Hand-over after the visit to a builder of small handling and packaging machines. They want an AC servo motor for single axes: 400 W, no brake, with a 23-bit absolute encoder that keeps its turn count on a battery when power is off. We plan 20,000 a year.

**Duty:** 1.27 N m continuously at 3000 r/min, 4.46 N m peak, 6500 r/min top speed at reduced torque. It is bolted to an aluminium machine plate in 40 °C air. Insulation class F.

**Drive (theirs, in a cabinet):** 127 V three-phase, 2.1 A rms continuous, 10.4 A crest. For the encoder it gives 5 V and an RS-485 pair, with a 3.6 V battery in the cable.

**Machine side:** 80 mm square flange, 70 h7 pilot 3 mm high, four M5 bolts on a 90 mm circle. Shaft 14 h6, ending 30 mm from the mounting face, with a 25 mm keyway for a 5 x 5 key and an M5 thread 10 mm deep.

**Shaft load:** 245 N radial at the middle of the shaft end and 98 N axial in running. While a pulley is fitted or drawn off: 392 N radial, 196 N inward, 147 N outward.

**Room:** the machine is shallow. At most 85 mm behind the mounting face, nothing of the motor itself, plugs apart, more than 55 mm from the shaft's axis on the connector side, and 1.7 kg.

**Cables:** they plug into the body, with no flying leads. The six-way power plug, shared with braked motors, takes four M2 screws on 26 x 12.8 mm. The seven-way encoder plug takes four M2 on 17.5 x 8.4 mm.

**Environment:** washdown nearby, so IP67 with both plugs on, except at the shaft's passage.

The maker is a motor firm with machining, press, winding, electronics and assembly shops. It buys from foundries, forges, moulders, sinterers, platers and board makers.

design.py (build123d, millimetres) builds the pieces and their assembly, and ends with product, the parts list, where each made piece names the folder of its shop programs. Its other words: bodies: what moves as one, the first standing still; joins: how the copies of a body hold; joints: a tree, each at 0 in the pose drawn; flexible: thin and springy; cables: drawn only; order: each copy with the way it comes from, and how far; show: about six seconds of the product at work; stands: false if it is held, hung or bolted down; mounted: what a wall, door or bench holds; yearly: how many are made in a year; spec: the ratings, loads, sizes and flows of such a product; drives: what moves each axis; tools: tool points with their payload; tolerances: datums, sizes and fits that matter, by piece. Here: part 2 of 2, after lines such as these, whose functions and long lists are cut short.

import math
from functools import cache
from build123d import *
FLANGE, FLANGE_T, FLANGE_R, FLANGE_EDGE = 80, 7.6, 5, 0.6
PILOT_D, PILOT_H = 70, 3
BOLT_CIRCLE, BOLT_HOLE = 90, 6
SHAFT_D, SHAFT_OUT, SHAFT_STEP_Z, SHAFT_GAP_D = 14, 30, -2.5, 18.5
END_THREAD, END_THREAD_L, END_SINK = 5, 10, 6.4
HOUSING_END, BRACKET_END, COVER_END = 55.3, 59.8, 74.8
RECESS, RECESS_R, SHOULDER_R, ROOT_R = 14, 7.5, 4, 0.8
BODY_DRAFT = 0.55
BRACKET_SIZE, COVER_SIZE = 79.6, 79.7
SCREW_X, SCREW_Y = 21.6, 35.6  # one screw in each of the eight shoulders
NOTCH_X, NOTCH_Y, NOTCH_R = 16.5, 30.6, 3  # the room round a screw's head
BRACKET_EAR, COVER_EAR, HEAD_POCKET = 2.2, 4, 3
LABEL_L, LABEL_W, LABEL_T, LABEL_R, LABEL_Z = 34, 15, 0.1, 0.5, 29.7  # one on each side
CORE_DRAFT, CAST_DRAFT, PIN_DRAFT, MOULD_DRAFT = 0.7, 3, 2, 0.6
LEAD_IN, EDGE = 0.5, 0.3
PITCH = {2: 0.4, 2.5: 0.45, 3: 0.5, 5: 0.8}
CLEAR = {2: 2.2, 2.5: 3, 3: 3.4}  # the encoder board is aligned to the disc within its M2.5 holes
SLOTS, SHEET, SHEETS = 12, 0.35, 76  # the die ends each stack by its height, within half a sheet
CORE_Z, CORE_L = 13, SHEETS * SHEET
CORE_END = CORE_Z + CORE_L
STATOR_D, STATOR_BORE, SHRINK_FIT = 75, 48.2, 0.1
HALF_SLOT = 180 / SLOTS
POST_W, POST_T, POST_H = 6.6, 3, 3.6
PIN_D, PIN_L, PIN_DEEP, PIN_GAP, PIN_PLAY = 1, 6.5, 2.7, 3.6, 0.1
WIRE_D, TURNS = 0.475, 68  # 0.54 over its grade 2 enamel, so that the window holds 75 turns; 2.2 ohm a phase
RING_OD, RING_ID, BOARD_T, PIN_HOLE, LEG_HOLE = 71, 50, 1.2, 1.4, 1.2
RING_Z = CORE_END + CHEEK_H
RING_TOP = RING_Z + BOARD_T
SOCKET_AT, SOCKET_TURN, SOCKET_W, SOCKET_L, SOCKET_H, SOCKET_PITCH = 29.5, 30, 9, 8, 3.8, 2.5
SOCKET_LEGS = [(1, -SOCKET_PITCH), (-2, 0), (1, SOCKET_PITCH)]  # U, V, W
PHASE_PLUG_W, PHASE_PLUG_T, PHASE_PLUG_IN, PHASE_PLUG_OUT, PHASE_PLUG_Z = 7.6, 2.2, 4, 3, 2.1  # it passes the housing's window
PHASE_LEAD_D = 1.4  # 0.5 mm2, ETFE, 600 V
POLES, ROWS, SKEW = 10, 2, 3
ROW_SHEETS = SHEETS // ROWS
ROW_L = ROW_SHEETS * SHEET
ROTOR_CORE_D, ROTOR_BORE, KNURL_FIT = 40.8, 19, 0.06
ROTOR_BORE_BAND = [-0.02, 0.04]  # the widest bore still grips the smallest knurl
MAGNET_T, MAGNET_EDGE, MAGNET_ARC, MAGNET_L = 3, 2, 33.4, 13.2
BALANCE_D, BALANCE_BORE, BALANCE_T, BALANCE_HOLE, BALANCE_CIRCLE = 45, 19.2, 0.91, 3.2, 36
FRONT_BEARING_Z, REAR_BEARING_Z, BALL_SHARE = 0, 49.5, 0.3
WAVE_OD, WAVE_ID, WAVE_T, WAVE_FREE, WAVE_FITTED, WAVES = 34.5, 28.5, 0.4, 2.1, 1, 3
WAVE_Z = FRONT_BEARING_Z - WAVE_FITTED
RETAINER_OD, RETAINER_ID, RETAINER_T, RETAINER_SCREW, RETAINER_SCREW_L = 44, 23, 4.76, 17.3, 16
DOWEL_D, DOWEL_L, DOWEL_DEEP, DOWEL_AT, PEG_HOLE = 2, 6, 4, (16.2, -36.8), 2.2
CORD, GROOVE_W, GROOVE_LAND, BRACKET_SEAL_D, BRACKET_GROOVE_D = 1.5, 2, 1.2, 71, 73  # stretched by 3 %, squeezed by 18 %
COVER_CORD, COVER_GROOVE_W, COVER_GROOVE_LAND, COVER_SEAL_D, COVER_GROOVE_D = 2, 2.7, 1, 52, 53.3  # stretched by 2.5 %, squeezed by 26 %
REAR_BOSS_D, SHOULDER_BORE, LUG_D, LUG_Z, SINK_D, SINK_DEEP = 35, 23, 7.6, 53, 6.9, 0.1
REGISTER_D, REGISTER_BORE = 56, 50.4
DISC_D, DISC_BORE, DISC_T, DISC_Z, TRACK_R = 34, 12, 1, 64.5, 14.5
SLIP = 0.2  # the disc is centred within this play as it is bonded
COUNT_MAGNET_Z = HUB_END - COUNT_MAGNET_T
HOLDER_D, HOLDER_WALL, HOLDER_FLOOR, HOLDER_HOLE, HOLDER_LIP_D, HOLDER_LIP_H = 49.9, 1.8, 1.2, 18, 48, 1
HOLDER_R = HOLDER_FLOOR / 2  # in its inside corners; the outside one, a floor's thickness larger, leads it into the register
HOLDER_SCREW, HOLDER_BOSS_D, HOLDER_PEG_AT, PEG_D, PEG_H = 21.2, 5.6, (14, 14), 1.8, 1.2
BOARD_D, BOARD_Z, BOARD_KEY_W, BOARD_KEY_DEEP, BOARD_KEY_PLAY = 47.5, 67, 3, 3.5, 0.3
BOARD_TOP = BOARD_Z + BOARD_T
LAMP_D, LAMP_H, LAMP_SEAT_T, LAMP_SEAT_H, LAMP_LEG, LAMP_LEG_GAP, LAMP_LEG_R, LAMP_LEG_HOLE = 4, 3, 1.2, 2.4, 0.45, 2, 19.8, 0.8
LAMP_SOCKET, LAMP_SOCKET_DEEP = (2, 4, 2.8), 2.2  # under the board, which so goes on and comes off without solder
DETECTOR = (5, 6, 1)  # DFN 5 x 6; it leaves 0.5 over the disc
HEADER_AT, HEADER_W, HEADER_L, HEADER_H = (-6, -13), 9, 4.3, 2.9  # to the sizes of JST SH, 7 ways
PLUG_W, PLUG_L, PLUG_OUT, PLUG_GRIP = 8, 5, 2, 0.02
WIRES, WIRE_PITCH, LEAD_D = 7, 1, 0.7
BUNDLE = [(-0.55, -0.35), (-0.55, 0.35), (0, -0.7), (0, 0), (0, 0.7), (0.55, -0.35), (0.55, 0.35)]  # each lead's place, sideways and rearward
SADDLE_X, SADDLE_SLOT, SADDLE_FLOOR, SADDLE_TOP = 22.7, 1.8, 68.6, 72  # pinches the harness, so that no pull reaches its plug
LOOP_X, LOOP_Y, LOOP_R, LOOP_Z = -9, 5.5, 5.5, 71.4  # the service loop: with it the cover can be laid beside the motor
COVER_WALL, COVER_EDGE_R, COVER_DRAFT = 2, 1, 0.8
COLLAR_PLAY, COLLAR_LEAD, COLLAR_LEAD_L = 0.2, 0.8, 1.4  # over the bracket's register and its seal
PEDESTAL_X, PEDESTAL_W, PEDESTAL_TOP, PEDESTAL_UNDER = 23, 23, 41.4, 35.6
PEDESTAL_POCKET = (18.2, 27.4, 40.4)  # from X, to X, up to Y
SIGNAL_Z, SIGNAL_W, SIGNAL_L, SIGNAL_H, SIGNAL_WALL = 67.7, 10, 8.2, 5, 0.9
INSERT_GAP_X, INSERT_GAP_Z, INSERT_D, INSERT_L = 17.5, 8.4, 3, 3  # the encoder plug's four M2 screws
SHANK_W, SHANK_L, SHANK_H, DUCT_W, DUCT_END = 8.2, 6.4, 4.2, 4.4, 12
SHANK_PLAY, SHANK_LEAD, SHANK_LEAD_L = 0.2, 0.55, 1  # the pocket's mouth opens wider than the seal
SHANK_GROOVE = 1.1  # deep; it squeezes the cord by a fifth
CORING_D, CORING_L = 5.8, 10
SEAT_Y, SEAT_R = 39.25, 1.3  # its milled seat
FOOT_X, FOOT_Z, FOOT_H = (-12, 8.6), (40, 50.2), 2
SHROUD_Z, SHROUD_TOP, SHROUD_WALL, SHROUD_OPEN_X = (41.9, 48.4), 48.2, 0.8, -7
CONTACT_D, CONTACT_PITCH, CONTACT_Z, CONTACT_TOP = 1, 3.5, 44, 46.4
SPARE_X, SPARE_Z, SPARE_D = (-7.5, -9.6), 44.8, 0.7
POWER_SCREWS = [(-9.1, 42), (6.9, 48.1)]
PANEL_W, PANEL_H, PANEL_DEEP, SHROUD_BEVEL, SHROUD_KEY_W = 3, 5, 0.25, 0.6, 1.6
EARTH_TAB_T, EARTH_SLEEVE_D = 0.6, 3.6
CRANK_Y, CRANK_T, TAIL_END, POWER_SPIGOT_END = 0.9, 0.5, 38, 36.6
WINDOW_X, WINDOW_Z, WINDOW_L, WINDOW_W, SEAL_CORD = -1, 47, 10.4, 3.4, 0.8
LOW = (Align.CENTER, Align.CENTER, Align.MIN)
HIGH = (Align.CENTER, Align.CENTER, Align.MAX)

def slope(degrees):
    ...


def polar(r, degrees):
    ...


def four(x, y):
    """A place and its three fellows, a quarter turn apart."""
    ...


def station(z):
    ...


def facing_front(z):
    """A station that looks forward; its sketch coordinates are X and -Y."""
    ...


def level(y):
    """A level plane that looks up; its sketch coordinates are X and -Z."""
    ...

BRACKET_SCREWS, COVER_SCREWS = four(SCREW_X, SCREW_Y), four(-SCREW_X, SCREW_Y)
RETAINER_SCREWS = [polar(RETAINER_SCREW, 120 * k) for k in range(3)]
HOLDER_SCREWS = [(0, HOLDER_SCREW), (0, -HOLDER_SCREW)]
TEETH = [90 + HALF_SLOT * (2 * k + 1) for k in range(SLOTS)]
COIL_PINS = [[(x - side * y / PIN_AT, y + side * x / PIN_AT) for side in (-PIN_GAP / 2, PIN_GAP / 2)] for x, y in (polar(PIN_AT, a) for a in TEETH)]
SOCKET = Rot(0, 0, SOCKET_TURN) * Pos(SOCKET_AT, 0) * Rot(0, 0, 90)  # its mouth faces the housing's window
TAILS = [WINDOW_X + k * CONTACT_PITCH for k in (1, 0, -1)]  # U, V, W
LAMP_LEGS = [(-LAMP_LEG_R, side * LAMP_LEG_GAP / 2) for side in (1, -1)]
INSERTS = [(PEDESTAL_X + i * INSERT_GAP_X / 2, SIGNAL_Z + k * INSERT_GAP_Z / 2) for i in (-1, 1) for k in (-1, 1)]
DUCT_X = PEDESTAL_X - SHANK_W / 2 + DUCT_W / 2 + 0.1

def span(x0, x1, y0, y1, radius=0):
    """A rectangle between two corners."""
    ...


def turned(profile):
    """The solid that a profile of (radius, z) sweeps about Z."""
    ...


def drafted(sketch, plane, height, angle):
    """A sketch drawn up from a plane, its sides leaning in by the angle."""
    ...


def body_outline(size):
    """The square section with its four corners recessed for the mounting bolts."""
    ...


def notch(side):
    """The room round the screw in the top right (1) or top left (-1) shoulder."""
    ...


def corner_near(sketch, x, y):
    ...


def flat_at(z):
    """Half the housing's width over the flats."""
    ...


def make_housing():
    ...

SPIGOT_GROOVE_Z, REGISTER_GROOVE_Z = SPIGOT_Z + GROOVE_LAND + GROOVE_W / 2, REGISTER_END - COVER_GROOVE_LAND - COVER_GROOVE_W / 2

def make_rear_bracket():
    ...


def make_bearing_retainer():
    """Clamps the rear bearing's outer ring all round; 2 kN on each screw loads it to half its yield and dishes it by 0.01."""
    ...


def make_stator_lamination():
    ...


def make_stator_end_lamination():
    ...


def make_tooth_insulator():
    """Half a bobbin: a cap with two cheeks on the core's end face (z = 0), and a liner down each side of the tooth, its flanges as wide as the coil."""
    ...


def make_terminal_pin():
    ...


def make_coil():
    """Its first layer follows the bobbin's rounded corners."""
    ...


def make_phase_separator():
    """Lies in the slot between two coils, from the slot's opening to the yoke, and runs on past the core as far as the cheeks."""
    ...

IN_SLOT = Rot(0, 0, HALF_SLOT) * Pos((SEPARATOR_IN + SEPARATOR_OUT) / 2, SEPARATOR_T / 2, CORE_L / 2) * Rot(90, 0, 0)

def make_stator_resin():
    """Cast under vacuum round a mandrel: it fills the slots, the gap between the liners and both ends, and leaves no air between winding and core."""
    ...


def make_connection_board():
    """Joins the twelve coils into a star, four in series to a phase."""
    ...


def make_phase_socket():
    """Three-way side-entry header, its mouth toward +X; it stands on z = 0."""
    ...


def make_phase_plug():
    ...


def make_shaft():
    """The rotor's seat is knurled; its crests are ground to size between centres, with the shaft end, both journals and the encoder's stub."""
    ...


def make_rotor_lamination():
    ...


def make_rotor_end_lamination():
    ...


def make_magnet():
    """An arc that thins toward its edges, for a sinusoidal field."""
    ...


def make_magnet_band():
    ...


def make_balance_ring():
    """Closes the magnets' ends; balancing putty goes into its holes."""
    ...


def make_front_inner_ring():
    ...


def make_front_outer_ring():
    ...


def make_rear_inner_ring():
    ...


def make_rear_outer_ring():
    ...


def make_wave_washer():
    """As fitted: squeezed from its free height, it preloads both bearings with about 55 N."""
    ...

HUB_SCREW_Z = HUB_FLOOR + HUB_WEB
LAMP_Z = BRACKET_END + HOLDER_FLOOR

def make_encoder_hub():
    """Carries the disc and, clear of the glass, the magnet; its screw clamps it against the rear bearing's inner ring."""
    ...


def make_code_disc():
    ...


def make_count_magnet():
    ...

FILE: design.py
def make_encoder_holder():
    """Dust ring round the disc, with the lamp's seat on its floor and the board's seat on its rim; it stands on z = 0."""
    r, seat, lean = HOLDER_D / 2, BOARD_Z - BRACKET_END, slope(MOULD_DRAFT)
    top, lip, half_post = seat + HOLDER_LIP_H, HOLDER_LIP_D / 2, BOARD_KEY_W / 2 - BOARD_KEY_PLAY
    post = span(BOARD_D / 2 - BOARD_KEY_DEEP + BOARD_KEY_PLAY, r - 0.1, -half_post, half_post)  # clocks the board, and ends in the harness's saddle
    with BuildPart() as p:
        with BuildSketch(Plane.XZ) as s:  # widest at the board's seat, where the mould parts
            Polygon((0, 0), (r - seat * lean, 0), (r, seat), (r - 0.05, top), (lip + 0.05, top), (lip, seat), (0, seat), align=None)
            fillet(corner_near(s, r, 0), HOLDER_R + HOLDER_FLOOR)
        revolve(axis=Axis.Z)
        with BuildSketch(mode=Mode.PRIVATE) as room:
            Circle(r - HOLDER_WALL)
            with Locations(*HOLDER_SCREWS):
                Circle(HOLDER_BOSS_D / 2, mode=Mode.SUBTRACT)
            add(post, mode=Mode.SUBTRACT)
            fillet([v for v in room.vertices() if abs(math.hypot(v.X, v.Y) - r + HOLDER_WALL) < 0.01 and abs(v.Y) > 1], 1.5 * HOLDER_R)
        add(drafted(room.sketch, facing_front(seat), seat - HOLDER_FLOOR, MOULD_DRAFT), mode=Mode.SUBTRACT)
        with Locations((-TRACK_R, 0, HOLDER_FLOOR)):
            Cone(LAMP_D / 2 + LAMP_SEAT_T + 0.1, LAMP_D / 2 + LAMP_SEAT_T, LAMP_SEAT_H, align=LOW)
        fillet(p.faces().filter_by(Plane.XY).sort_by(Axis.Z)[1].edges(), HOLDER_R)
        Cone(HOLDER_HOLE / 2, HOLDER_HOLE / 2 + 0.05, HOLDER_FLOOR, align=LOW, mode=Mode.SUBTRACT)
        with Locations(*HOLDER_SCREWS):
            Cone(CLEAR[2.5] / 2, CLEAR[2.5] / 2 + seat * lean, seat, align=LOW, mode=Mode.SUBTRACT)
        with Locations((-TRACK_R, 0, HOLDER_FLOOR)):
            Cone((LAMP_D + SLIP) / 2, (LAMP_D + SLIP) / 2 + 0.05, LAMP_SEAT_H, align=LOW, mode=Mode.SUBTRACT)
        with BuildSketch(station(HOLDER_FLOOR + LAMP_SEAT_H)):  # the way out for the lamp's legs
            add(span(-TRACK_R - LAMP_D - HOLDER_R, -TRACK_R, -LAMP_LEG_GAP / 2 - LAMP_LEG, LAMP_LEG_GAP / 2 + LAMP_LEG))
        extrude(amount=-LAMP_SEAT_H, taper=1, mode=Mode.SUBTRACT)
        add(drafted(post, station(seat), SADDLE_TOP - BOARD_Z, MOULD_DRAFT))
        with BuildSketch(Plane.XZ):
            floor, tip, half = SADDLE_FLOOR - BRACKET_END, SADDLE_TOP - BRACKET_END, SADDLE_SLOT / 2
            flank = [(half - 0.02, floor), (half + 0.02, tip - LEAD_IN), (half + EDGE, tip)]
            Polygon(*[(SADDLE_X + x, z) for x, z in flank], *[(SADDLE_X - x, z) for x, z in flank[::-1]], align=None)
        extrude(amount=BOARD_KEY_W, both=True, mode=Mode.SUBTRACT)
        with Locations(HOLDER_PEG_AT):
            Cone(PEG_D / 2 - 0.1, PEG_D / 2, PEG_H, align=HIGH)
    return p.part


def make_lamp():
    """Infrared lamp with a collimating lens; its legs run out over the holder's floor and up into the socket under the board."""
    with BuildPart() as p:
        Cylinder(LAMP_D / 2, LAMP_H, align=LOW)
        fillet(p.edges().sort_by(Axis.Z)[-1], 0.9)
        for x, y in LAMP_LEGS:
            extrude(span(x + TRACK_R - LAMP_LEG / 2, 0, y - LAMP_LEG / 2, y + LAMP_LEG / 2), LAMP_LEG)
            with Locations((x + TRACK_R, y)):
                Box(LAMP_LEG, LAMP_LEG, BOARD_Z - LAMP_SOCKET[2] + LAMP_SOCKET_DEEP - LAMP_Z, align=LOW)
    return p.part


def make_lamp_socket():
    """Two-way socket with a funnel for each of the lamp's legs; it hangs from z = 0."""
    with BuildPart() as p:
        Box(*LAMP_SOCKET, align=HIGH)
        with Locations(*[(0, y) for _, y in LAMP_LEGS]):
            Box(LAMP_LEG, LAMP_LEG, BOARD_T + 0.8, align=LOW)
        with Locations(*[(0, y, -LAMP_SOCKET[2]) for _, y in LAMP_LEGS]):
            Box(LAMP_LEG, LAMP_LEG, LAMP_SOCKET_DEEP + EDGE, align=LOW, mode=Mode.SUBTRACT)
            Cone(LAMP_LEG_HOLE / 2 + LEAD_IN, LAMP_LEG_HOLE / 2, LEAD_IN, align=LOW, mode=Mode.SUBTRACT)
    return p.part


def make_detector():
    """Phased array of photodiodes, which needs no mask; it hangs from z = 0."""
    with BuildPart() as p:
        Box(*DETECTOR, align=HIGH)
    return p.part


def make_encoder_board():
    with BuildPart() as p:
        with BuildSketch():
            Circle(BOARD_D / 2)
            add(span(BOARD_D / 2 - BOARD_KEY_DEEP, BOARD_D, -BOARD_KEY_W / 2, BOARD_KEY_W / 2, 0.5), mode=Mode.SUBTRACT)
            with Locations(*HOLDER_SCREWS):
                Circle(CLEAR[2.5] / 2, mode=Mode.SUBTRACT)
            with Locations(*LAMP_LEGS):
                Circle(LAMP_LEG_HOLE / 2, mode=Mode.SUBTRACT)
        extrude(amount=BOARD_T)
    return p.part


def plug_nose(grip=0):
    """The part of the harness plug that lies in its header, with the rib that keys it."""
    with BuildPart(mode=Mode.PRIVATE) as p:
        with BuildSketch(Plane.YZ):
            add(span(-HEADER_W / 2 + 0.8 - grip, HEADER_W / 2 - 0.8 + grip, 0.7, HEADER_H - 0.5))
            add(span(-HEADER_W / 2 + 0.8, -HEADER_W / 2 + 1.4, 0.3, 0.7))
        extrude(amount=PLUG_OUT - PLUG_L)
    return p.part


def make_harness_header():
    """Side-entry header, its mouth at x = 0."""
    with BuildPart() as p:
        extrude(span(-HEADER_L, 0, -HEADER_W / 2, HEADER_W / 2), HEADER_H)
        add(plug_nose(), mode=Mode.SUBTRACT)
    return p.part


def make_harness_plug():
    with BuildPart() as p:
        with BuildSketch(station(0.1)):
            add(span(0, PLUG_OUT, -PLUG_W / 2, PLUG_W / 2))
        extrude(amount=HEADER_H - 0.2)
        add(plug_nose(PLUG_GRIP))
    return p.part


# ---------------------------------------------------------------- encoder cover
COVER_L, COLLAR_BORE = COVER_END - BRACKET_END, REGISTER_D + COLLAR_PLAY


@cache
def cover_skin():
    """The cover's outside: the body's section, cut back behind the four screw ears, with the pedestal on its top left shoulder."""
    left, right = PEDESTAL_X - PEDESTAL_W / 2, PEDESTAL_X + PEDESTAL_W / 2
    half, shoulder = COVER_SIZE / 2, COVER_SIZE / 2 - RECESS
    with BuildPart() as p:
        with BuildSketch(mode=Mode.PRIVATE) as s:
            add(body_outline(COVER_SIZE))
            for quarter in range(4):
                add(notch(-1), rotation=90 * quarter, mode=Mode.SUBTRACT)
            fillet([corner_near(s, *at) for at in four(-NOTCH_X, half)], NOTCH_R)
            fillet([corner_near(s, *at) for at in four(-shoulder - 0.5, NOTCH_Y)], 2)
            add(span(left, right, PEDESTAL_UNDER, PEDESTAL_TOP + 2 * COVER_EDGE_R))
            fillet(corner_near(s, right, PEDESTAL_UNDER), 1.5)
            fillet(corner_near(s, left, half), 0.3)
            fillet(corner_near(s, shoulder, PEDESTAL_UNDER), 0.5)
        add(drafted(s.sketch, station(BRACKET_END), COVER_L, COVER_DRAFT))
        fillet([e for e in p.faces().sort_by(Axis.Z)[-1].edges() if e.bounding_box().min.Y < PEDESTAL_TOP], COVER_EDGE_R)
        split(bisect_by=level(PEDESTAL_TOP), keep=Keep.BOTTOM)
        add(drafted(body_outline(COVER_SIZE), station(BRACKET_END), COVER_EAR, COVER_DRAFT))
    return p.part


def cover_bore():
    """The sealed room round the encoder."""
    r, deep = COLLAR_BORE / 2, COVER_END - COVER_WALL
    with BuildPart(mode=Mode.PRIVATE) as p:
        with BuildSketch(Plane.XZ) as s:
            Polygon((0, BRACKET_END), (r + COLLAR_LEAD, BRACKET_END), (r + 0.01, BRACKET_END + COLLAR_LEAD_L), (r - (deep - REGISTER_GROOVE_Z) * slope(MOULD_DRAFT), deep), (0, deep), align=None)
            fillet(s.vertices().group_by(Axis.Y)[-1].sort_by(Axis.X)[-1], 1)
        revolve(axis=Axis.Z)
    return p.part


@cache
def cover_hollows():
    """All that is open toward the bracket: the encoder's room, the gap between its collar and the outer wall, and the screws' pockets and holes."""
    inside, wall = COVER_SIZE / 2 - COVER_WALL - 0.1, COVER_WALL
    with BuildPart() as p:
        add(cover_bore())
        with BuildSketch(mode=Mode.PRIVATE) as gap:
            Rectangle(2 * inside, 2 * (NOTCH_X - wall))
            Rectangle(2 * (NOTCH_X - wall), 2 * inside)
            Rectangle(2 * (NOTCH_Y - wall), 2 * (NOTCH_Y - wall))
            with Locations(*four(*[COVER_SIZE / 2 - RECESS + RECESS_R] * 2)):
                Circle(RECESS_R + wall + 0.1, mode=Mode.SUBTRACT)
            Circle(COLLAR_BORE / 2 + wall, mode=Mode.SUBTRACT)
            add(span(DUCT_X - DUCT_W / 2 - wall, DUCT_X + DUCT_W / 2 + wall, 0, FLANGE), mode=Mode.SUBTRACT)
            add(span(PEDESTAL_X - PEDESTAL_W / 2, FLANGE, PEDESTAL_TOP - INSERT_L - 2.4, FLANGE), mode=Mode.SUBTRACT)
            fillet(gap.vertices(), 0.6)
        add(drafted(gap.sketch, station(BRACKET_END), COVER_L - wall, MOULD_DRAFT))
        with BuildSketch(mode=Mode.PRIVATE) as pockets:
            for quarter in range(1, 4):
                add(notch(1), rotation=90 * quarter)
            add(span(*PEDESTAL_POCKET[:2], NOTCH_Y, PEDESTAL_POCKET[2], 1))
        for pocket in pockets.faces():
            add(drafted(pocket, station(BRACKET_END), HEAD_POCKET, CAST_DRAFT))
        with Locations(*[(x, y, BRACKET_END) for x, y in COVER_SCREWS]):
            Cone(CLEAR[3] / 2, CLEAR[3] / 2 - 0.05, COVER_EAR, align=LOW)
    return p.part


@cache
def cover_openings():
    """All that is open toward the top: the receptacle's seat, the harness duct under it, and the inserts' holes."""
    with BuildPart() as p:
        for down, wider in ((0, SHANK_LEAD), (SHANK_LEAD_L, 0), (SHANK_H + 0.2, -SHANK_H * slope(MOULD_DRAFT))):
            with BuildSketch(level(PEDESTAL_TOP - down)):
                with Locations((PEDESTAL_X, -SIGNAL_Z)):
                    RectangleRounded(SHANK_W + SHANK_PLAY + 2 * wider, SHANK_L + SHANK_PLAY + 2 * wider, SHANK_GROOVE + 0.4 + wider)
        loft(ruled=True)
        with BuildSketch(level(PEDESTAL_TOP - SHANK_H)):
            with Locations((DUCT_X, -SIGNAL_Z)):
                RectangleRounded(DUCT_W, SHANK_L, SHANK_GROOVE + 0.4)
        extrude(amount=DUCT_END - PEDESTAL_TOP + SHANK_H, taper=MOULD_DRAFT)
        with Locations(*[level(PEDESTAL_TOP) * Pos(x, -z) for x, z in INSERTS]):
            Cylinder(INSERT_D / 2, INSERT_L + 0.6, align=HIGH)
        add(cover_bore(), mode=Mode.SUBTRACT)
    return p.part


def make_encoder_cover():
    with BuildPart() as p:
        add(cover_skin())
        add(cover_hollows(), mode=Mode.SUBTRACT)
        add(cover_openings(), mode=Mode.SUBTRACT)
        with Locations(*[(x, y, COVER_END) for x, y in four(SCREW_X - 0.7, SCREW_Y - 1)[1:]]):  # the full shoulders are cored from behind
            Cone(CORING_D / 2 - CORING_L * slope(1), CORING_D / 2, CORING_L, align=HIGH, mode=Mode.SUBTRACT)
        with Locations((*DOWEL_AT, BRACKET_END)):  # clocks the cover
            Cone(PEG_D / 2 - 0.1, PEG_D / 2, PEG_H, align=HIGH)
    return p.part


# ---------------------------------------------------------------- receptacles
SIGNAL_PINS = [(1.8 * (k - 1.5), -1.1) for k in range(4)] + [(1.8 * (k - 1), 1.1) for k in range(3)]
SIGNAL_PIN_D, SIGNAL_PIN_H, SIGNAL_SEAL_Z = 0.5, 4.2, -2.3


def band(length, width, radius, cord):
    """A round cord laid along a rounded rectangle."""
    with BuildPart() as p:
        with BuildSketch(mode=Mode.PRIVATE) as way:
            RectangleRounded(length, width, radius)
        with BuildSketch(Plane.YZ):
            with Locations((width / 2, 0)):
                Circle(cord / 2)
        sweep(path=way.wire())
    return p.part


def make_encoder_receptacle():
    """Seven-way receptacle; z = 0 lies on the pedestal, and the harness leaves its shank."""
    with BuildPart() as p:
        with BuildSketch():
            RectangleRounded(SIGNAL_W, SIGNAL_L, 0.6)
        extrude(amount=SIGNAL_H)
        with BuildSketch(station(SIGNAL_H)):
            RectangleRounded(SIGNAL_W - 2 * SIGNAL_WALL, SIGNAL_L - 2 * SIGNAL_WALL, 0.4)
            with Locations((0, SIGNAL_L / 2 - SIGNAL_WALL)):  # key
                Rectangle(1, 1, mode=Mode.SUBTRACT)
        extrude(amount=0.5 - SIGNAL_H, mode=Mode.SUBTRACT)
        with BuildSketch():
            RectangleRounded(SHANK_W, SHANK_L, SHANK_GROOVE + 0.3)
        extrude(amount=-SHANK_H)
        chamfer(p.faces().sort_by(Axis.Z)[0].edges(), EDGE)
        with BuildSketch(station(SIGNAL_SEAL_Z)):
            Rectangle(SIGNAL_W, SIGNAL_L)
            RectangleRounded(SHANK_W - 2 * SHANK_GROOVE, SHANK_L - 2 * SHANK_GROOVE, 0.3, mode=Mode.SUBTRACT)
        extrude(amount=GROOVE_W / 2, both=True, mode=Mode.SUBTRACT)
    return p.part


def make_encoder_receptacle_seal():
    return band(SHANK_W - 2 * SHANK_GROOVE + CORD, SHANK_L - 2 * SHANK_GROOVE + CORD, 0.3 + CORD / 2, CORD)


def contact(d, height):
    with BuildPart() as p:
        Cylinder(d / 2, height, align=LOW)
        fillet(p.edges().sort_by(Axis.Z)[-1], 0.4 * d)
    return p.part


def make_signal_contact():
    return contact(SIGNAL_PIN_D, SIGNAL_PIN_H)


def make_spare_contact():
    """For the brake of the braked version."""
    return contact(SPARE_D, CONTACT_TOP - SEAT_Y - FOOT_H)


# The power receptacle and its contacts are built on their seat: x as the motor's X, y as its -Z, z up from the seat.
def make_phase_contact():
    """The pin that the plug meets, cranked inside the foot to the tail on which its lead is crimped; the tail lies at x = 0."""
    pin = (CONTACT_PITCH / 2 - WINDOW_X, -CONTACT_Z)
    with BuildPart() as p:
        with Locations((*pin, CRANK_Y)):
            add(contact(CONTACT_D, CONTACT_TOP - SEAT_Y - CRANK_Y))
        with BuildSketch(station(CRANK_Y)):
            SlotCenterPoint((pin[0] / 2, (pin[1] - WINDOW_Z) / 2), pin, CONTACT_D + 0.2)
        extrude(amount=CRANK_T)
        with Locations((0, -WINDOW_Z, CRANK_Y)):
            Cylinder(CONTACT_D / 2, SEAT_Y + CRANK_Y - TAIL_END, align=HIGH)
    return p.part


def make_earth_contact():
    """The fourth pin, with a tab and a sleeve through the foot: the front screw clamps washer, sleeve, tab and housing, metal on metal."""
    pin, (sx, sz) = (-1.5 * CONTACT_PITCH, -CONTACT_Z), POWER_SCREWS[0]
    with BuildPart() as p:
        extrude(span(sx - 2, sx + 3, -FOOT_Z[0], -sz - 2, 0.3), EARTH_TAB_T)
        with Locations((sx, -sz)):
            Cylinder(EARTH_SLEEVE_D / 2, FOOT_H, align=LOW)
        with BuildSketch(station(CRANK_Y)):
            SlotCenterPoint(((pin[0] + sx) / 2, (pin[1] - sz) / 2), pin, CONTACT_D + 0.2)
        extrude(amount=CRANK_T)
        with Locations((*pin, CRANK_Y)):
            add(contact(CONTACT_D, CONTACT_TOP - SEAT_Y - CRANK_Y))
        with Locations((sx, -sz)):
            Cylinder(CLEAR[2] / 2, FOOT_H, align=LOW, mode=Mode.SUBTRACT)
    return p.part


SEAL_WAY = (WINDOW_L + 1.2, WINDOW_W + 1.2)


def make_power_receptacle():
    """Six-way receptacle: four chambers for U, V, W and earth, and an open one for the brake's pins, with the front screw before it."""
    (x0, x1), (z0, z1), wall, height = FOOT_X, SHROUD_Z, SHROUD_WALL, SHROUD_TOP - SEAT_Y
    nook_x, nook_z = POWER_SCREWS[1][0] - 2.3, POWER_SCREWS[1][1] - 2.3
    chambers = [(k - 1.5) * CONTACT_PITCH for k in range(4)]
    with BuildPart() as p:
        extrude(span(x0, x1, -FOOT_Z[0], -FOOT_Z[1], 1), FOOT_H)
        with BuildSketch():
            add(span(SHROUD_OPEN_X, x1 - 0.2, -z0, -z1, 0.3))
            add(span(x0, SHROUD_OPEN_X + 1, -z0 - 0.6, -z1, 0.3))
            add(span(nook_x, x1, -nook_z, -FOOT_Z[1], 0.3), mode=Mode.SUBTRACT)
        extrude(amount=height)
        with BuildSketch(station(FOOT_H)):
            add(span(x0 + wall, SHROUD_OPEN_X, -FOOT_Z[0], -z1 + wall))
            for x in chambers:
                add(span(x - 1.4, x + 1.4, -z0 - wall, -(nook_z - 0.6 if x == chambers[-1] else z1 - wall), 0.3))
        extrude(amount=height, mode=Mode.SUBTRACT)
        with BuildSketch(station(height)):  # the chambers' walls end below the rim, but for a key on the rear wall
            add(span(SHROUD_OPEN_X - 0.5, nook_x - wall, -z0 - wall, -z1 + wall))
            with Locations((-CONTACT_PITCH / 2, -z1 + wall)):
                Rectangle(SHROUD_KEY_W, 2 * SHROUD_KEY_W, mode=Mode.SUBTRACT)
        extrude(amount=-1.5, mode=Mode.SUBTRACT)
        with Locations((-CONTACT_PITCH / 2, -z1 + wall, FOOT_H)):
            Box(SHROUD_KEY_W, SHROUD_KEY_W, height - FOOT_H, align=(Align.CENTER, Align.MIN, Align.MIN))
        with Locations(*[(x, -z0, FOOT_H) for x in chambers]):  # a sunk panel in the front wall of each chamber
            Box(PANEL_W, 2 * PANEL_DEEP, PANEL_H, align=LOW, mode=Mode.SUBTRACT)
        with BuildSketch(Plane.XZ):  # the end wall's bevel
            Polygon((x0, height), (x0, height - 2 * SHROUD_BEVEL), (x0 + SHROUD_BEVEL, height), align=None)
        extrude(amount=FOOT_Z[1], dir=(0, -1, 0), mode=Mode.SUBTRACT)
        with BuildSketch():  # the spigot that lines the window
            with Locations((WINDOW_X, -WINDOW_Z)):
                SlotOverall(WINDOW_L - 0.2, WINDOW_W - 0.2)
        extrude(amount=POWER_SPIGOT_END - SEAT_Y)
        chamfer(p.faces().sort_by(Axis.Z)[0].edges(), EDGE)
        with Locations(*[(x, -WINDOW_Z, TAIL_END - SEAT_Y) for x in TAILS]):  # the leads' ways
            Cylinder(PHASE_LEAD_D / 2 + 0.05, TAIL_END - POWER_SPIGOT_END, align=HIGH, mode=Mode.SUBTRACT)
        with BuildSketch():  # the seal's groove
            with Locations((WINDOW_X, -WINDOW_Z)):
                SlotOverall(SEAL_WAY[0] + 1.1, SEAL_WAY[1] + 1.1)
                SlotOverall(SEAL_WAY[0] - 1.1, SEAL_WAY[1] - 1.1, mode=Mode.SUBTRACT)
        extrude(amount=0.8 * SEAL_CORD, mode=Mode.SUBTRACT)
        with Locations(*[(x, -z) for x, z in POWER_SCREWS]):
            Cylinder(CLEAR[2] / 2, FOOT_H, align=LOW, mode=Mode.SUBTRACT)
        with Locations(*[(x, 0) for x in TAILS]):
            add(make_phase_contact(), mode=Mode.SUBTRACT)
        add(make_earth_contact(), mode=Mode.SUBTRACT)
    return p.part


def make_power_receptacle_seal():
    return band(*SEAL_WAY, SEAL_WAY[1] / 2 - 0.05, SEAL_CORD)


def make_label():
    with BuildPart() as p:
        with BuildSketch():
            RectangleRounded(LABEL_L, LABEL_W, LABEL_R)
        extrude(amount=LABEL_T)
    return p.part


# ---------------------------------------------------------------- standard parts
def shank(d, length):
    tip = 0.12 * d
    return turned([(0, 0), (d / 2, 0), (d / 2, tip - length), (d / 2 - tip, -length), (0, -length)])


def hex_socket(top, across, deep):
    with BuildPart(mode=Mode.PRIVATE) as p:
        with BuildSketch(station(top)):
            RegularPolygon(across / 2, 6, major_radius=False)
        extrude(amount=-deep)
    return p.part


def cap_screw(length):
    """ISO 4762, M3."""
    with BuildPart() as p:
        Cylinder(5.5 / 2, 3, align=LOW)
        chamfer(p.edges().sort_by(Axis.Z)[-1], 0.25)
        add(shank(3, length))
        add(hex_socket(3, 2.5, 1.65), mode=Mode.SUBTRACT)
    return p.part


def pan_screw(d, length, head_d, head_h):
    """ISO 7045, cross recessed."""
    with BuildPart() as p:
        Cylinder(head_d / 2, head_h, align=LOW)
        fillet(p.edges().sort_by(Axis.Z)[-1], 0.5 * head_h)
        add(shank(d, length))
        with BuildSketch(station(head_h)):
            Rectangle(d, d / 4)
            Rectangle(d / 4, d)
        extrude(amount=-0.6 * head_h, mode=Mode.SUBTRACT)
    return p.part


def make_bracket_screw():
    return cap_screw(10)


def make_hub_screw():
    """ISO 7380, M3; its low head stays within the hub."""
    head_r, rim, head_h, top_r = 5.7 / 2, 0.25, 1.65, 1.3
    with BuildPart() as p:
        with BuildSketch(Plane.XZ):
            with BuildLine():
                Polyline((top_r, head_h), (0, head_h), (0, 0), (head_r, 0), (head_r, rim))
                RadiusArc((top_r, head_h), (head_r, rim), 3)
            make_face()
        revolve(axis=Axis.Z)
        add(shank(3, 8))
        add(hex_socket(head_h, 2, 1.1), mode=Mode.SUBTRACT)
    return p.part


def make_cover_screw():
    return pan_screw(3, 10, 5.6, 2.4)


def make_encoder_screw():
    return pan_screw(2.5, 14, 5, 2.1)


def make_retainer_screw():
    """ISO 10642, M3."""
    with BuildPart() as p:
        Cone(3 / 2, 6.72 / 2, 1.86, align=HIGH)
        add(shank(3, RETAINER_SCREW_L))
        add(hex_socket(0, 2, 1.3), mode=Mode.SUBTRACT)
    return p.part


def make_receptacle_screw():
    """M2 x 6 pan head over its captive spring washer and plain washer, which bears at z = 0."""
    with BuildPart() as p:
        add(turned([(0, 0), (2.15, 0), (2.15, 0.3), (1.7, 0.3), (1.7, 0.4), (2, 0.4), (2, 0.8), (1.6, 0.8), (1.6, 0.9), (0, 0.9)]))
        with Locations((0, 0, 0.9)):
            add(pan_screw(2, 6, 3.5, 1.3))
    return p.part


def make_dowel():
    with BuildPart() as p:
        Cylinder(DOWEL_D / 2, DOWEL_L, align=LOW)
        chamfer(p.edges().filter_by(GeomType.CIRCLE), 0.2)
    return p.part


def make_insert():
    with BuildPart() as p:
        Cylinder(INSERT_D / 2, INSERT_L, align=HIGH)
        Hole(1)
    return p.part


def o_ring(root, cord):
    """As it lies stretched on its groove's root."""
    with BuildPart() as p:
        Torus((root + cord) / 2, cord / 2)
    return p.part


def make_bracket_seal():
    return o_ring(BRACKET_GROOVE_D, CORD)


def make_cover_seal():
    return o_ring(COVER_GROOVE_D, COVER_CORD)


# ---------------------------------------------------------------- assembly
MOTOR = Location(Plane(origin=(0, 0, FLANGE / 2), x_dir=(-1, 0, 0), z_dir=(0, 1, 0)))
POWER = MOTOR * Location(level(SEAT_Y))
SIGNAL = MOTOR * Location(level(PEDESTAL_TOP)) * Pos(PEDESTAL_X, -SIGNAL_Z)
HEADER = MOTOR * Pos(*HEADER_AT, BOARD_TOP)
ROW_TURNS = [90 - SKEW / 2, 90 + SKEW / 2]


def at(z, turn=0, x=0, y=0):
    return MOTOR * Pos(x, y, z) * Rot(0, 0, turn)


def world(x, y, z):
    return [-x, z, y + FLANGE / 2]


if __name__ == "__main__":
    stator_lamination, rotor_lamination = make_stator_lamination(), make_rotor_lamination()
    stator_end, rotor_end, separator = make_stator_end_lamination(), make_rotor_end_lamination(), make_phase_separator()
    insulator, pin, coil, magnet, balance_ring = make_tooth_insulator(), make_terminal_pin(), make_coil(), make_magnet(), make_balance_ring()
    bracket_screw, cover_screw, retainer_screw = make_bracket_screw(), make_cover_screw(), make_retainer_screw()
    encoder_screw, receptacle_screw, insert, label = make_encoder_screw(), make_receptacle_screw(), make_insert(), make_label()
    phase_contact, spare_contact, signal_contact = make_phase_contact(), make_spare_contact(), make_signal_contact()
    on_flat = Pos(0, flat_at(LABEL_Z), LABEL_Z) * Rot(BODY_DRAFT - 90, 0, 0) * Rot(0, 0, 90)
    assembly = Compound(children=[
        MOTOR * make_housing(),  # Housing-1
        *[at(CORE_Z + k * SHEET, a) * stator_lamination for a in TEETH for k in range(SHEETS - 1)],  # Stator lamination
        *[at(CORE_END - SHEET, a) * stator_end for a in TEETH],  # Stator end lamination
        *[place * insulator for a in TEETH for place in (at(CORE_END, a), at(CORE_Z, a) * Rot(180, 0, 0))],  # Tooth insulator
        *[at(CORE_END + POST_H - PIN_DEEP, 0, *p) * pin for pair in COIL_PINS for p in pair],  # Terminal pin
        *[at(CORE_Z, a) * coil for a in TEETH],  # Coil
        *[at(CORE_Z, a) * IN_SLOT * separator for a in TEETH],  # Phase separator
        MOTOR * make_stator_resin(),  # Stator resin-1
        at(RING_Z) * make_connection_board(),  # Connection board-1
        at(RING_TOP) * SOCKET * make_phase_socket(),  # Phase socket-1
        at(RING_TOP) * SOCKET * make_phase_plug(),  # Phase plug-1

        POWER * make_power_receptacle(),  # Power receptacle-1
        *[POWER * Pos(x, 0, 0) * phase_contact for x in TAILS],  # Phase contact
        POWER * make_earth_contact(),  # Earth contact-1
        *[POWER * Pos(x, -SPARE_Z, FOOT_H) * spare_contact for x in SPARE_X],  # Spare contact
        POWER * Pos(WINDOW_X, -WINDOW_Z, 0.4 * SEAL_CORD) * make_power_receptacle_seal(),  # Power receptacle seal-1
        *[POWER * Pos(x, -z, FOOT_H) * receptacle_screw for x, z in POWER_SCREWS],  # Receptacle screw
        MOTOR * make_shaft(),  # Shaft-1
        *[at(CORE_Z + row * ROW_L + k * SHEET, a) * rotor_lamination for row, a in enumerate(ROW_TURNS) for k in range(ROW_SHEETS - 1)],  # Rotor lamination
        *[at(CORE_Z + (row + 1) * ROW_L - SHEET, a) * rotor_end for row, a in enumerate(ROW_TURNS)],  # Rotor end lamination
        *[at(CORE_Z + row * ROW_L + (ROW_L - MAGNET_L) / 2, a + 360 / POLES * k) * magnet for row, a in enumerate(ROW_TURNS) for k in range(POLES)],  # Magnet
        at(CORE_Z) * make_magnet_band(),  # Magnet band-1
        *[at(z, 90) * balance_ring for z in (CORE_Z - BALANCE_T, CORE_END)],  # Balance ring
        at(FRONT_BEARING_Z) * make_front_inner_ring(),  # Front inner ring-1
        at(FRONT_BEARING_Z) * make_front_outer_ring(),  # Front outer ring-1
        at(WAVE_Z) * make_wave_washer(),  # Wave washer-1
        at(REAR_BEARING_Z) * make_rear_inner_ring(),  # Rear inner ring-1
        at(REAR_BEARING_Z) * make_rear_outer_ring(),  # Rear outer ring-1
        at(REAR_BEARING_Z - RETAINER_T) * make_bearing_retainer(),  # Bearing retainer-1
        *[at(BRACKET_END - SINK_DEEP, 0, *p) * retainer_screw for p in RETAINER_SCREWS],  # Retainer screw
        MOTOR * make_rear_bracket(),  # Rear bracket-1
        at(SPIGOT_GROOVE_Z) * make_bracket_seal(),  # Bracket seal-1
        at(HOUSING_END - DOWEL_DEEP, 0, *DOWEL_AT) * make_dowel(),  # Dowel-1
        *[at(HOUSING_END + BRACKET_EAR, 0, *p) * bracket_screw for p in BRACKET_SCREWS],  # Bracket screw
        at(BRACKET_END) * make_encoder_holder(),  # Encoder holder-1
        at(LAMP_Z, 0, -TRACK_R) * make_lamp(),  # Lamp-1
        MOTOR * make_encoder_hub(),  # Encoder hub-1
        at(DISC_Z) * make_code_disc(),  # Code disc-1
        at(COUNT_MAGNET_Z) * make_count_magnet(),  # Count magnet-1
        at(HUB_SCREW_Z) * make_hub_screw(),  # Hub screw-1
        at(BOARD_Z) * make_encoder_board(),  # Encoder board-1
        at(BOARD_Z, 0, -TRACK_R) * make_detector(),  # Detector-1
        at(BOARD_Z, 0, -LAMP_LEG_R) * make_lamp_socket(),  # Lamp socket-1
        HEADER * make_harness_header(),  # Harness header-1
        HEADER * make_harness_plug(),  # Harness plug-1
        *[at(BOARD_TOP, 0, *p) * encoder_screw for p in HOLDER_SCREWS],  # Encoder screw
        at(REGISTER_GROOVE_Z) * make_cover_seal(),  # Cover seal-1
        MOTOR * make_encoder_cover(),  # Encoder cover-1
        *[MOTOR * Location(level(PEDESTAL_TOP)) * Pos(x, -z) * insert for x, z in INSERTS],  # Insert
        SIGNAL * make_encoder_receptacle(),  # Encoder receptacle-1
        *[SIGNAL * Pos(x, y, 0.5) * signal_contact for x, y in SIGNAL_PINS],  # Signal contact
        SIGNAL * Pos(0, 0, SIGNAL_SEAL_Z) * make_encoder_receptacle_seal(),  # Encoder receptacle seal-1
        *[at(BRACKET_END + COVER_EAR, 0, *p) * cover_screw for p in COVER_SCREWS],  # Cover screw
        *[at(0, turn) * on_flat * label for turn in (90, -90)],  # Label
    ])


# ---------------------------------------------------------------- product
def copies(name, count):
    return [f"{name}-{k + 1}" for k in range(count)]


def dealt(names, hands):
    return [names[k * len(names) // hands:(k + 1) * len(names) // hands] for k in range(hands)]


def stacks(core, count, sheets):
    plain, ends = copies(f"{core} lamination", count * (sheets - 1)), copies(f"{core} end lamination", count)
    return [[*stack, end] for stack, end in zip(dealt(plain, count), ends)]


REAR, FRONT, ABOVE = [0, 1, 0], [0, -1, 0], [0, 0, 1]
TOOTH_STACKS = stacks("Stator", SLOTS, SHEETS)
TOOTH_INSULATORS, TOOTH_PINS = dealt(copies("Tooth insulator", 2 * SLOTS), SLOTS), dealt(copies("Terminal pin", 2 * SLOTS), SLOTS)
ROTOR_STACKS, MAGNET_ROWS = stacks("Rotor", ROWS, ROW_SHEETS), dealt(copies("Magnet", ROWS * POLES), ROWS)
COILS, SEPARATORS = copies("Coil", SLOTS), copies("Phase separator", SLOTS)
POWER_UNIT = ["Power receptacle-1", *copies("Phase contact", 3), "Earth contact-1", *copies("Spare contact", 2), "Power receptacle seal-1"]
SIGNAL_UNIT = ["Encoder receptacle-1", *copies("Signal contact", WIRES), "Encoder receptacle seal-1"]
POWER_NAME = "power receptacle JN11 type, 6 ways, 250 V 5 A, 15 A peak, with sleeved earth tab, seal and three leads"
SIGNAL_NAME = "encoder receptacle JN6 type, 7 ways, with seal and leads"


def put(names, way=None, travel=0, **how):
    step = {"put": [names] if isinstance(names, str) else names, **how}
    return {**step, "from": way, "travel": travel} if way else step


def stacked(sheets):
    """Done inside the die, a sheet each stroke: it gives out the finished stack, and no single sheet is handled."""
    return [put(sheets[0]), *[put(sheet, REAR, 3) for sheet in sheets[1:]]]


def outward(degrees):
    x, y = polar(1, degrees)
    return [-x, 0, y]


def wound_tooth(k):
    rear, front = TOOTH_INSULATORS[k]
    return {"group": f"tooth {k + 1}", "steps": [*stacked(TOOTH_STACKS[k]), put(front, FRONT, 16), put(rear, REAR, 16), put(TOOTH_PINS[k], REAR, 8), put(COILS[k], in_place="wound")]}


def half_ring(first):
    """Six wound teeth, each pushed square onto the last one's seam, where the round tongue leads itself in."""
    rest = [put(f"@tooth {k + 1}", outward(TEETH[k] - HALF_SLOT + 90), 25) for k in range(first + 1, first + SLOTS // 2)]
    return [put(f"@tooth {first + 1}"), *rest]


def lead(d, colour, way):
    """A wire through points (x, y, z, heading in degrees) of the motor's frame."""
    return {"d": d, "finish": f"{colour} plastic", "through": [["frame", world(x, y, z), outward(heading)] for x, y, z, heading in way]}


def phase_lead(k, colour):
    """From its contact's tail, through the window and over the connection board to the phase plug."""
    across = SOCKET_LEGS[k][1]
    x, y, _ = (SOCKET * Pos(SOCKET_L / 2 + PHASE_PLUG_OUT, across)).position
    return lead(PHASE_LEAD_D, colour, [(TAILS[k], TAIL_END, WINDOW_Z, -90), (TAILS[k], POWER_SPIGOT_END, WINDOW_Z, -90),
                                       (*polar(SOCKET_AT - across - 0.5, 70), RING_TOP + PHASE_PLUG_Z, -20), (x, y, RING_TOP + PHASE_PLUG_Z, SOCKET_TURN - 90)])


def harness_wire(k, colour):
    """From the plug through the holder's saddle, round the service loop over the board, and up the cover's duct to the receptacle."""
    z, turn_x = BOARD_TOP + HEADER_H / 2, SADDLE_X - LOOP_R
    middle = [(HEADER_AT[0] + 15, HEADER_AT[1], z, 0), (SADDLE_X, -BOARD_KEY_W / 2, z + 0.1, 90), (SADDLE_X, BOARD_KEY_W / 2, z + 0.1, 90), (turn_x, LOOP_Y, LOOP_Z, 180),
              (LOOP_X, LOOP_Y, LOOP_Z, 180), (LOOP_X - LOOP_R, LOOP_Y + LOOP_R, LOOP_Z, 90), (LOOP_X, LOOP_Y + 2 * LOOP_R, LOOP_Z, 0), (DUCT_X - 12, LOOP_Y + 2 * LOOP_R, LOOP_Z, 0),
              (DUCT_X - 2, LOOP_Y + 2 * LOOP_R + 1, z - 0.2, 45), (DUCT_X, PEDESTAL_TOP - 17, z - 1, 90), (DUCT_X, PEDESTAL_TOP - SHANK_H, SIGNAL_Z, 90)]
    side, up = BUNDLE[k]
    way = [(x + polar(side, heading + 90)[0], y + polar(side, heading + 90)[1], z + up, heading) for x, y, z, heading in middle]
    return lead(LEAD_D, colour, [(HEADER_AT[0] + PLUG_OUT, HEADER_AT[1] + (k - 3) * WIRE_PITCH, z, 0), *way])


product = {
    "name": "Flat AC servo motor, 400 W, 80 mm flange",
    "yearly": 20000,
    "pieces": {
        "Housing": {"folder": "housing", "material": "aluminium A380", "finish": "aluminium"},
        "Rear bracket": {"folder": "rear_bracket", "material": "aluminium A380", "finish": "aluminium"},
        "Shaft": {"folder": "shaft", "material": "steel C45", "finish": "bright steel"},
        "Stator lamination": {"folder": "stator_lamination", "material": "electrical steel M270-35A", "finish": "steel"},
        "Stator end lamination": {"folder": "stator_end_lamination", "material": "electrical steel M270-35A", "finish": "steel"},
        "Rotor lamination": {"folder": "rotor_lamination", "material": "electrical steel M270-35A", "finish": "steel"},
        "Rotor end lamination": {"folder": "rotor_end_lamination", "material": "electrical steel M270-35A", "finish": "steel"},
        "Phase separator": {"folder": "phase_separator", "material": "PEN", "finish": "#f1ecdc plastic"},
        "Tooth insulator": {"folder": "tooth_insulator", "material": "PPS-GF40", "finish": "#d9cfb4 plastic"},
        "Connection board": {"folder": "connection_board", "material": "FR4 rated for 155 C", "finish": "green"},
        "Balance ring": {"folder": "balance_ring", "material": "stainless steel 304", "finish": "stainless steel"},
        "Bearing retainer": {"folder": "bearing_retainer", "material": "structural steel S355", "finish": "zinc steel"},
        "Encoder hub": {"folder": "encoder_hub", "material": "aluminium 6061-T6", "finish": "aluminium"},
        "Encoder holder": {"folder": "encoder_holder", "material": "PPS-GF40", "finish": "black plastic"},
        "Encoder board": {"folder": "encoder_board", "material": "FR4", "finish": "green"},
        "Encoder cover": {"folder": "encoder_cover", "material": "PBT-GF30 V0", "finish": "#2b2b2e plastic"},
        "Label": {"folder": "label", "material": "PET", "finish": "#e4e6e4 plastic"},
        "Coil": {"bought": f"enamelled copper winding wire {WIRE_D} mm, grade 2, class 180, {TURNS} turns", "material": "copper", "finish": "copper", "grams": 9.3},
        "Stator resin": {"bought": "filled epoxy potting resin, class F, 20 kV/mm", "material": "epoxy", "finish": "#4a3524 plastic", "grams": 20},
        "Terminal pin": {"bought": "tinned brass terminal pin 1 x 6.5", "material": "brass", "finish": "tin", "grams": 0.04},
        "Phase socket": {"bought": "wire-to-board header, 3 ways, 2.5 mm pitch, side entry, keyed, silver plated, 250 V 8 A, 150 C", "material": "PPS", "finish": "white plastic", "grams": 0.5},
        "Phase plug": {"bought": "wire-to-board plug with crimp contacts, 3 ways, 2.5 mm pitch, keyed, locking, silver plated, 250 V 8 A, 150 C", "material": "PPS", "finish": "#e8e0c8 plastic", "grams": 0.3},
        "Magnet": {"bought": f"NdFeB N45UH arc magnet 13 x {MAGNET_L} x {MAGNET_T}, nickel plated", "material": "NdFeB", "finish": "nickel", "grams": 3.4},
        "Magnet band": {"bought": "glass-fibre epoxy banding tape, 0.2 thick, class H", "material": "glass fibre", "finish": "clear", "grams": 1.5},
        # Both bearings are the sealed 2RS type, greased for life
        "Front inner ring": {"bought": "BEARING 6202"},
        "Front outer ring": {"bought": "BEARING 6202"},
        "Rear inner ring": {"bought": "BEARING 6001"},
        "Rear outer ring": {"bought": "BEARING 6001"},
        "Wave washer": {"bought": f"bearing preload wave washer {WAVE_OD} x {WAVE_ID} x {WAVE_T}, free height {WAVE_FREE}", "material": "spring steel", "finish": "blackened steel", "grams": 0.9, "flexible": True},
        "Code disc": {"bought": "chromed glass code disc 34 x 12 x 1", "material": "glass", "finish": "clear", "grams": 2},
        "Count magnet": {"bought": "ring magnet 16 x 10 x 1, magnetised across", "material": "NdFeB", "finish": "nickel", "grams": 0.9},
        "Lamp": {"bought": "infrared LED 850 nm 20 mA with collimating lens, 4 mm, 105 C", "material": "glass", "finish": "gold", "grams": 0.2},
        "Lamp socket": {"bought": "socket strip, 2 ways, 2 mm pitch, 2.8 high, gold plated", "material": "PPS", "finish": "black plastic", "grams": 0.05},
        "Detector": {"bought": "phased-array absolute optical encoder sensor, 23 bits, 3.3 V, DFN 5 x 6, 105 C", "material": "epoxy", "finish": "black plastic", "grams": 0.1},
        "Harness header": {"bought": "wire-to-board header, 7 ways, 1 mm pitch, side entry, keyed, SH pattern, 105 C", "material": "PA", "finish": "#e8e0c8 plastic", "grams": 0.2},
        "Harness plug": {"bought": "wire-to-board plug with crimp contacts, 7 ways, 1 mm pitch, keyed, SH pattern, 105 C", "material": "PBT", "finish": "white plastic", "grams": 0.1},
        "Power receptacle": {"bought": POWER_NAME, "material": "PBT", "finish": "black plastic", "grams": 1.4},
        "Phase contact": {"bought": POWER_NAME, "material": "brass", "finish": "gold", "grams": 0.1},
        "Earth contact": {"bought": POWER_NAME, "material": "brass", "finish": "gold", "grams": 0.2},
        "Spare contact": {"bought": POWER_NAME, "material": "brass", "finish": "gold", "grams": 0.02},
        "Power receptacle seal": {"bought": POWER_NAME, "material": "rubber NBR", "finish": "black rubber", "grams": 0.02},
        "Encoder receptacle": {"bought": SIGNAL_NAME, "material": "PBT", "finish": "#2b2b2e plastic", "grams": 0.6},
        "Signal contact": {"bought": SIGNAL_NAME, "material": "brass", "finish": "gold"},
        "Encoder receptacle seal": {"bought": SIGNAL_NAME, "material": "rubber NBR", "finish": "black rubber", "grams": 0.05},
        "Bracket seal": {"bought": f"ORING {BRACKET_SEAL_D}x{CORD}", "material": "rubber NBR"},
        "Cover seal": {"bought": f"ORING {COVER_SEAL_D}x{COVER_CORD}", "material": "rubber NBR"},
        # These five kinds of screw carry a patch of thread-locking compound
        "Bracket screw": {"bought": "ISO4762 M3x10", "finish": "zinc steel"},
        "Hub screw": {"bought": "ISO7380 M3x8"},  # tightened to 1.2 N m
        "Cover screw": {"bought": "ISO7045 M3x10"},
        "Encoder screw": {"bought": "ISO7045 M2.5x14"},
        "Retainer screw": {"bought": f"ISO10642 M3x{RETAINER_SCREW_L}"},
        "Receptacle screw": {"bought": "pan head screw M2x6, cross recess, with captive washers (JIS B 1188), thread coated with sealant", "material": "steel", "finish": "nickel", "grams": 0.3,
                             "threads": [{"male": True, "d": 2, "pitch": PITCH[2], "from": [0, 0, 0], "to": [0, 0, -5.1]}]},
        "Dowel": {"bought": f"ISO2338 {DOWEL_D}x{DOWEL_L}"},
        "Insert": {"bought": f"INSERT M2x{INSERT_L}"},
    },
    "bodies": {
        "frame": ["Housing-1"],
        "rotor": ["Shaft-1", *ROTOR_STACKS[0], *ROTOR_STACKS[1], *MAGNET_ROWS[0], *MAGNET_ROWS[1], "Magnet band-1", *copies("Balance ring", 2),
                  "Front inner ring-1", "Rear inner ring-1", "Encoder hub-1", "Code disc-1", "Count magnet-1", "Hub screw-1"],
    },
    "joins": [
        # Each sheet's pegs are pressed into the next one's pits
        *[[a, b, "press"] for stack in TOOTH_STACKS + ROTOR_STACKS for a, b in zip(stack, stack[1:])],
        *[[TOOTH_STACKS[k - 1][end], TOOTH_STACKS[k][end], "weld"] for k in range(SLOTS) for end in (0, -1)],
        # The resin bonds turns, separators and insulators to the whole tooth
        *[["Stator resin-1", potted, "glue"] for potted in COILS + SEPARATORS],
        *[[half, stack[end], "glue"] for halves, stack in zip(TOOTH_INSULATORS, TOOTH_STACKS) for half, end in zip(halves, (-1, 0))],
        *[[coil, half, "tie"] for coil, halves in zip(COILS, TOOTH_INSULATORS) for half in halves],
        [TOOTH_STACKS[0][SHEETS // 2], "Housing-1", "press"],
        # The filled PPS is too brittle to take a pressed pin, so the pins are set in epoxy
        *[[pin, halves[0], "glue"] for pins, halves in zip(TOOTH_PINS, TOOTH_INSULATORS) for pin in pins],
        *[[pin, other, "solder"] for pins, coil in zip(TOOTH_PINS, COILS) for pin in pins for other in (coil, "Connection board-1")],
        ["Phase socket-1", "Connection board-1", "solder"],
        ["Phase plug-1", "Phase socket-1", "press"],
        *[[sheet, "Shaft-1", "press"] for sheet in ROTOR_STACKS[0] + ROTOR_STACKS[1]],
        ["Balance ring-1", ROTOR_STACKS[0][0], "glue"], ["Balance ring-2", ROTOR_STACKS[1][-1], "glue"],
        *[[magnet, stack[0], "glue"] for row, stack in zip(MAGNET_ROWS, ROTOR_STACKS) for magnet in row],
        *[["Magnet band-1", magnet, "tie"] for magnet in MAGNET_ROWS[0] + MAGNET_ROWS[1]],
        ["Front inner ring-1", "Shaft-1", "press"], ["Rear inner ring-1", "Shaft-1", "press"], ["Dowel-1", "Housing-1", "press"],
        # An elastic UV-curing adhesive, 20 MPa in modulus at most
        ["Code disc-1", "Encoder hub-1", "glue"], ["Count magnet-1", "Encoder hub-1", "glue"],
        ["Lamp-1", "Encoder holder-1", "glue"], ["Lamp socket-1", "Encoder board-1", "solder"],
        ["Detector-1", "Encoder board-1", "solder"], ["Harness header-1", "Encoder board-1", "solder"],
        ["Harness plug-1", "Harness header-1", "press"],  # a friction lock that can be unplugged
        *[[insert, "Encoder cover-1", "press"] for insert in copies("Insert", 4)],  # knurled and melted in
        # These two threads run through the wall outside the receptacle's seal; their sealant closes and locks them
        *[[screw, "Housing-1", "glue"] for screw in copies("Receptacle screw", 2)],
        ["Encoder receptacle-1", "Encoder cover-1", "glue"],
        *[[label, "Housing-1", "glue"] for label in copies("Label", 2)],
    ],
    "joints": [{"name": "shaft", "type": "hinge", "on": "frame", "moves": "rotor", "at": world(0, 0, 0), "axis": FRONT}],
    # At the shaft of the warm motor, after iron loss and drag, 1.27 N m within 2.1 A rms and 4.46 N m within 10.4 A peak;
    # 6500 r/min at most, with a weakened field and less torque.
    "drives": [{"joint": "shaft", "by": ["Coil-1", "Magnet-1"], "rated": 1.27, "peak": 4.46, "speed": 6500 * 6, "brake": False}],
    "tools": [{"on": "Shaft-1", "at": world(0, 0, -SHAFT_OUT / 2), "payload_kg": 25}],
    # Supply rails, all from the drive in its cabinet, which also holds the fuses, the overload trip and the stop circuit (safe torque off);
    # the motor is never wired to the mains:
    #   U, V, W   127 V, 2.1 A rms, 10.4 A peak: power receptacle, phase contacts, red, white and black leads, phase plug and socket, connection board, coils in star
    #   earth     power receptacle, earth contact, whose sleeve and tab the front receptacle screw clamps on the housing, inside the plug's gasket
    #   5 V       0.1 A: encoder receptacle, red and black wires, encoder board; a 3.3 V regulator feeds lamp, detector and line driver
    #   3.6 V     battery in the cable, under 0.1 mA: orange and brown wires, resistor and diode; it backs a second regulator for controller and turn counter
    #   position  RS-485 pair, blue and violet wires; the green wire bleeds the cable's shield to 0 V through 1 megohm
    # There is no brake and no fan; the two spare contacts stay unwired.
    "cables": [*[phase_lead(k, colour) for k, colour in enumerate(("red", "white", "black"))],
               *[harness_wire(k, colour) for k, colour in enumerate(("red", "black", "orange", "brown", "blue", "#7a3fa0", "green"))]],
    "order": [
        *[wound_tooth(k) for k in range(SLOTS)],
        {"group": "ring board", "steps": [put("Connection board-1"), put("Phase socket-1", REAR, 6)]},
        {"group": "half ring", "steps": half_ring(SLOTS // 2)},
        {"group": "stator", "steps": [*half_ring(0), put("@half ring", outward(0), 10), put(SEPARATORS, REAR, 42), put("@ring board", REAR, 8), put("Stator resin-1", in_place="poured")]},
        put("Housing-1"),
        put("@stator", REAR, 55),
        put("Dowel-1", REAR, 8),
        # The phase plug goes through the window ahead of the receptacle, and is plugged in from the open rear
        put(POWER_UNIT, ABOVE, 14),
        put("Phase plug-1", path=[[5 * v for v in outward(SOCKET_TURN + 90)], [12 * v for v in REAR]]),
        put(copies("Receptacle screw", 2), ABOVE, 14),
        put("Wave washer-1", REAR, 62),
        *[{"group": f"rotor stack {row + 1}", "steps": stacked(stack)} for row, stack in enumerate(ROTOR_STACKS)],
        {"group": "rotor", "steps": [
            put("Shaft-1"), put("Balance ring-2", FRONT, 72), put("@rotor stack 2", FRONT, 72), put("@rotor stack 1", FRONT, 60),
            *[put(magnet, outward(turn + 360 / POLES * k), 8) for row, turn in zip(MAGNET_ROWS, ROW_TURNS) for k, magnet in enumerate(row)],
            put("Balance ring-1", FRONT, 46), put("Magnet band-1", in_place="wound"),
            put(["Front inner ring-1", "Front outer ring-1"], FRONT, 45), put("Bearing retainer-1", REAR, 18), put(["Rear inner ring-1", "Rear outer ring-1"], REAR, 16),
            put("Rear bracket-1", REAR, 18), put(copies("Retainer screw", 3), REAR, 20), put("Bracket seal-1", FRONT, 86), put("Cover seal-1", REAR, 8)]},
        put("@rotor", REAR, 92),
        put(copies("Bracket screw", 4), REAR, 14),
        {"group": "lamp holder", "steps": [put("Encoder holder-1"), put("Lamp-1", REAR, 10)]},
        put("@lamp holder", REAR, 10),
        {"group": "disc", "steps": [put("Encoder hub-1"), put("Code disc-1", REAR, 5), put("Count magnet-1", REAR, 5)]},
        put("@disc", REAR, 15),
        put("Hub screw-1", REAR, 16),
        {"group": "reader", "steps": [put("Encoder board-1"), put("Detector-1", FRONT, 4), put("Lamp socket-1", FRONT, 5), put("Harness header-1", REAR, 5)]},
        put("@reader", REAR, 8),
        put(copies("Encoder screw", 2), REAR, 18),
        {"group": "cover", "steps": [put("Encoder cover-1"), put(copies("Insert", 4), ABOVE, 6), put(SIGNAL_UNIT, ABOVE, 8)]},
        # The cover comes with its harness and lies beside the motor while the plug goes in and the leads are pressed into the saddle
        put("Harness plug-1", [-1, 0, 0], 6),
        put("@cover", REAR, 18),
        put(copies("Cover screw", 4), REAR, 24),
        put("Label-1", [1, 0, 0], 5), put("Label-2", [-1, 0, 0], 5),
    ],
    "show": [{"move": {"shaft": 90}, "seconds": 0.7}, {"move": {"shaft": 180}, "seconds": 0.7}, {"move": {"shaft": 360}, "seconds": 0.9},
             {"move": {"shaft": -720}, "seconds": 2.2, "steady": True}, {"move": {"shaft": 0}, "seconds": 1.5}],
    "stands": False,
    "mounted": ["Housing-1"],
    # The pilot and the shaft end, which the machine fits, and the two seats whose grip carries the torque
    "tolerances": {
        "Housing": {"features": [{"at": [0, 0, -PILOT_H / 2], "d": PILOT_D, "size": "h7"}, {"at": [0, 0, CORE_Z + CORE_L / 2], "d": STATOR_D, "size": "JS7"}]},
        "Shaft": {"features": [{"at": [0, 0, -SHAFT_OUT / 2], "d": SHAFT_D, "size": "h6"}]},
        **{sheet: {"features": [{"at": [ROTOR_BORE / 2, 0, SHEET / 2], "size": ROTOR_BORE_BAND}]} for sheet in ("Rotor lamination", "Rotor end lamination")},
    },
    "spec": {
        # IP67 holds with both plugs on, and not for the shaft's passage; the volts are the drive's output
        "size": [FLANGE, SHAFT_OUT + COVER_END, None], "grams": 1500, "volts": 127, "watts": 400, "ip": 67,
        "mates": [["Housing-1", f"PCD {BOLT_CIRCLE}"], ["Shaft-1", f"M{END_THREAD}"]],
        # The limits while a pulley is fitted or drawn off; in running they are 245 N radial and 98 N axial
        "loads": [{"on": "Shaft-1", "newtons": 392, "way": [0, 0, -1], "at": world(0, 0, -SHAFT_OUT / 2)},
                  {"on": "Shaft-1", "newtons": 196, "way": REAR, "at": world(0, 0, -SHAFT_OUT)},
                  {"on": "Shaft-1", "newtons": 147, "way": FRONT, "at": world(0, 0, -SHAFT_OUT)}, {"joint": "shaft", "newton_metres": 4.46}],
    },
}
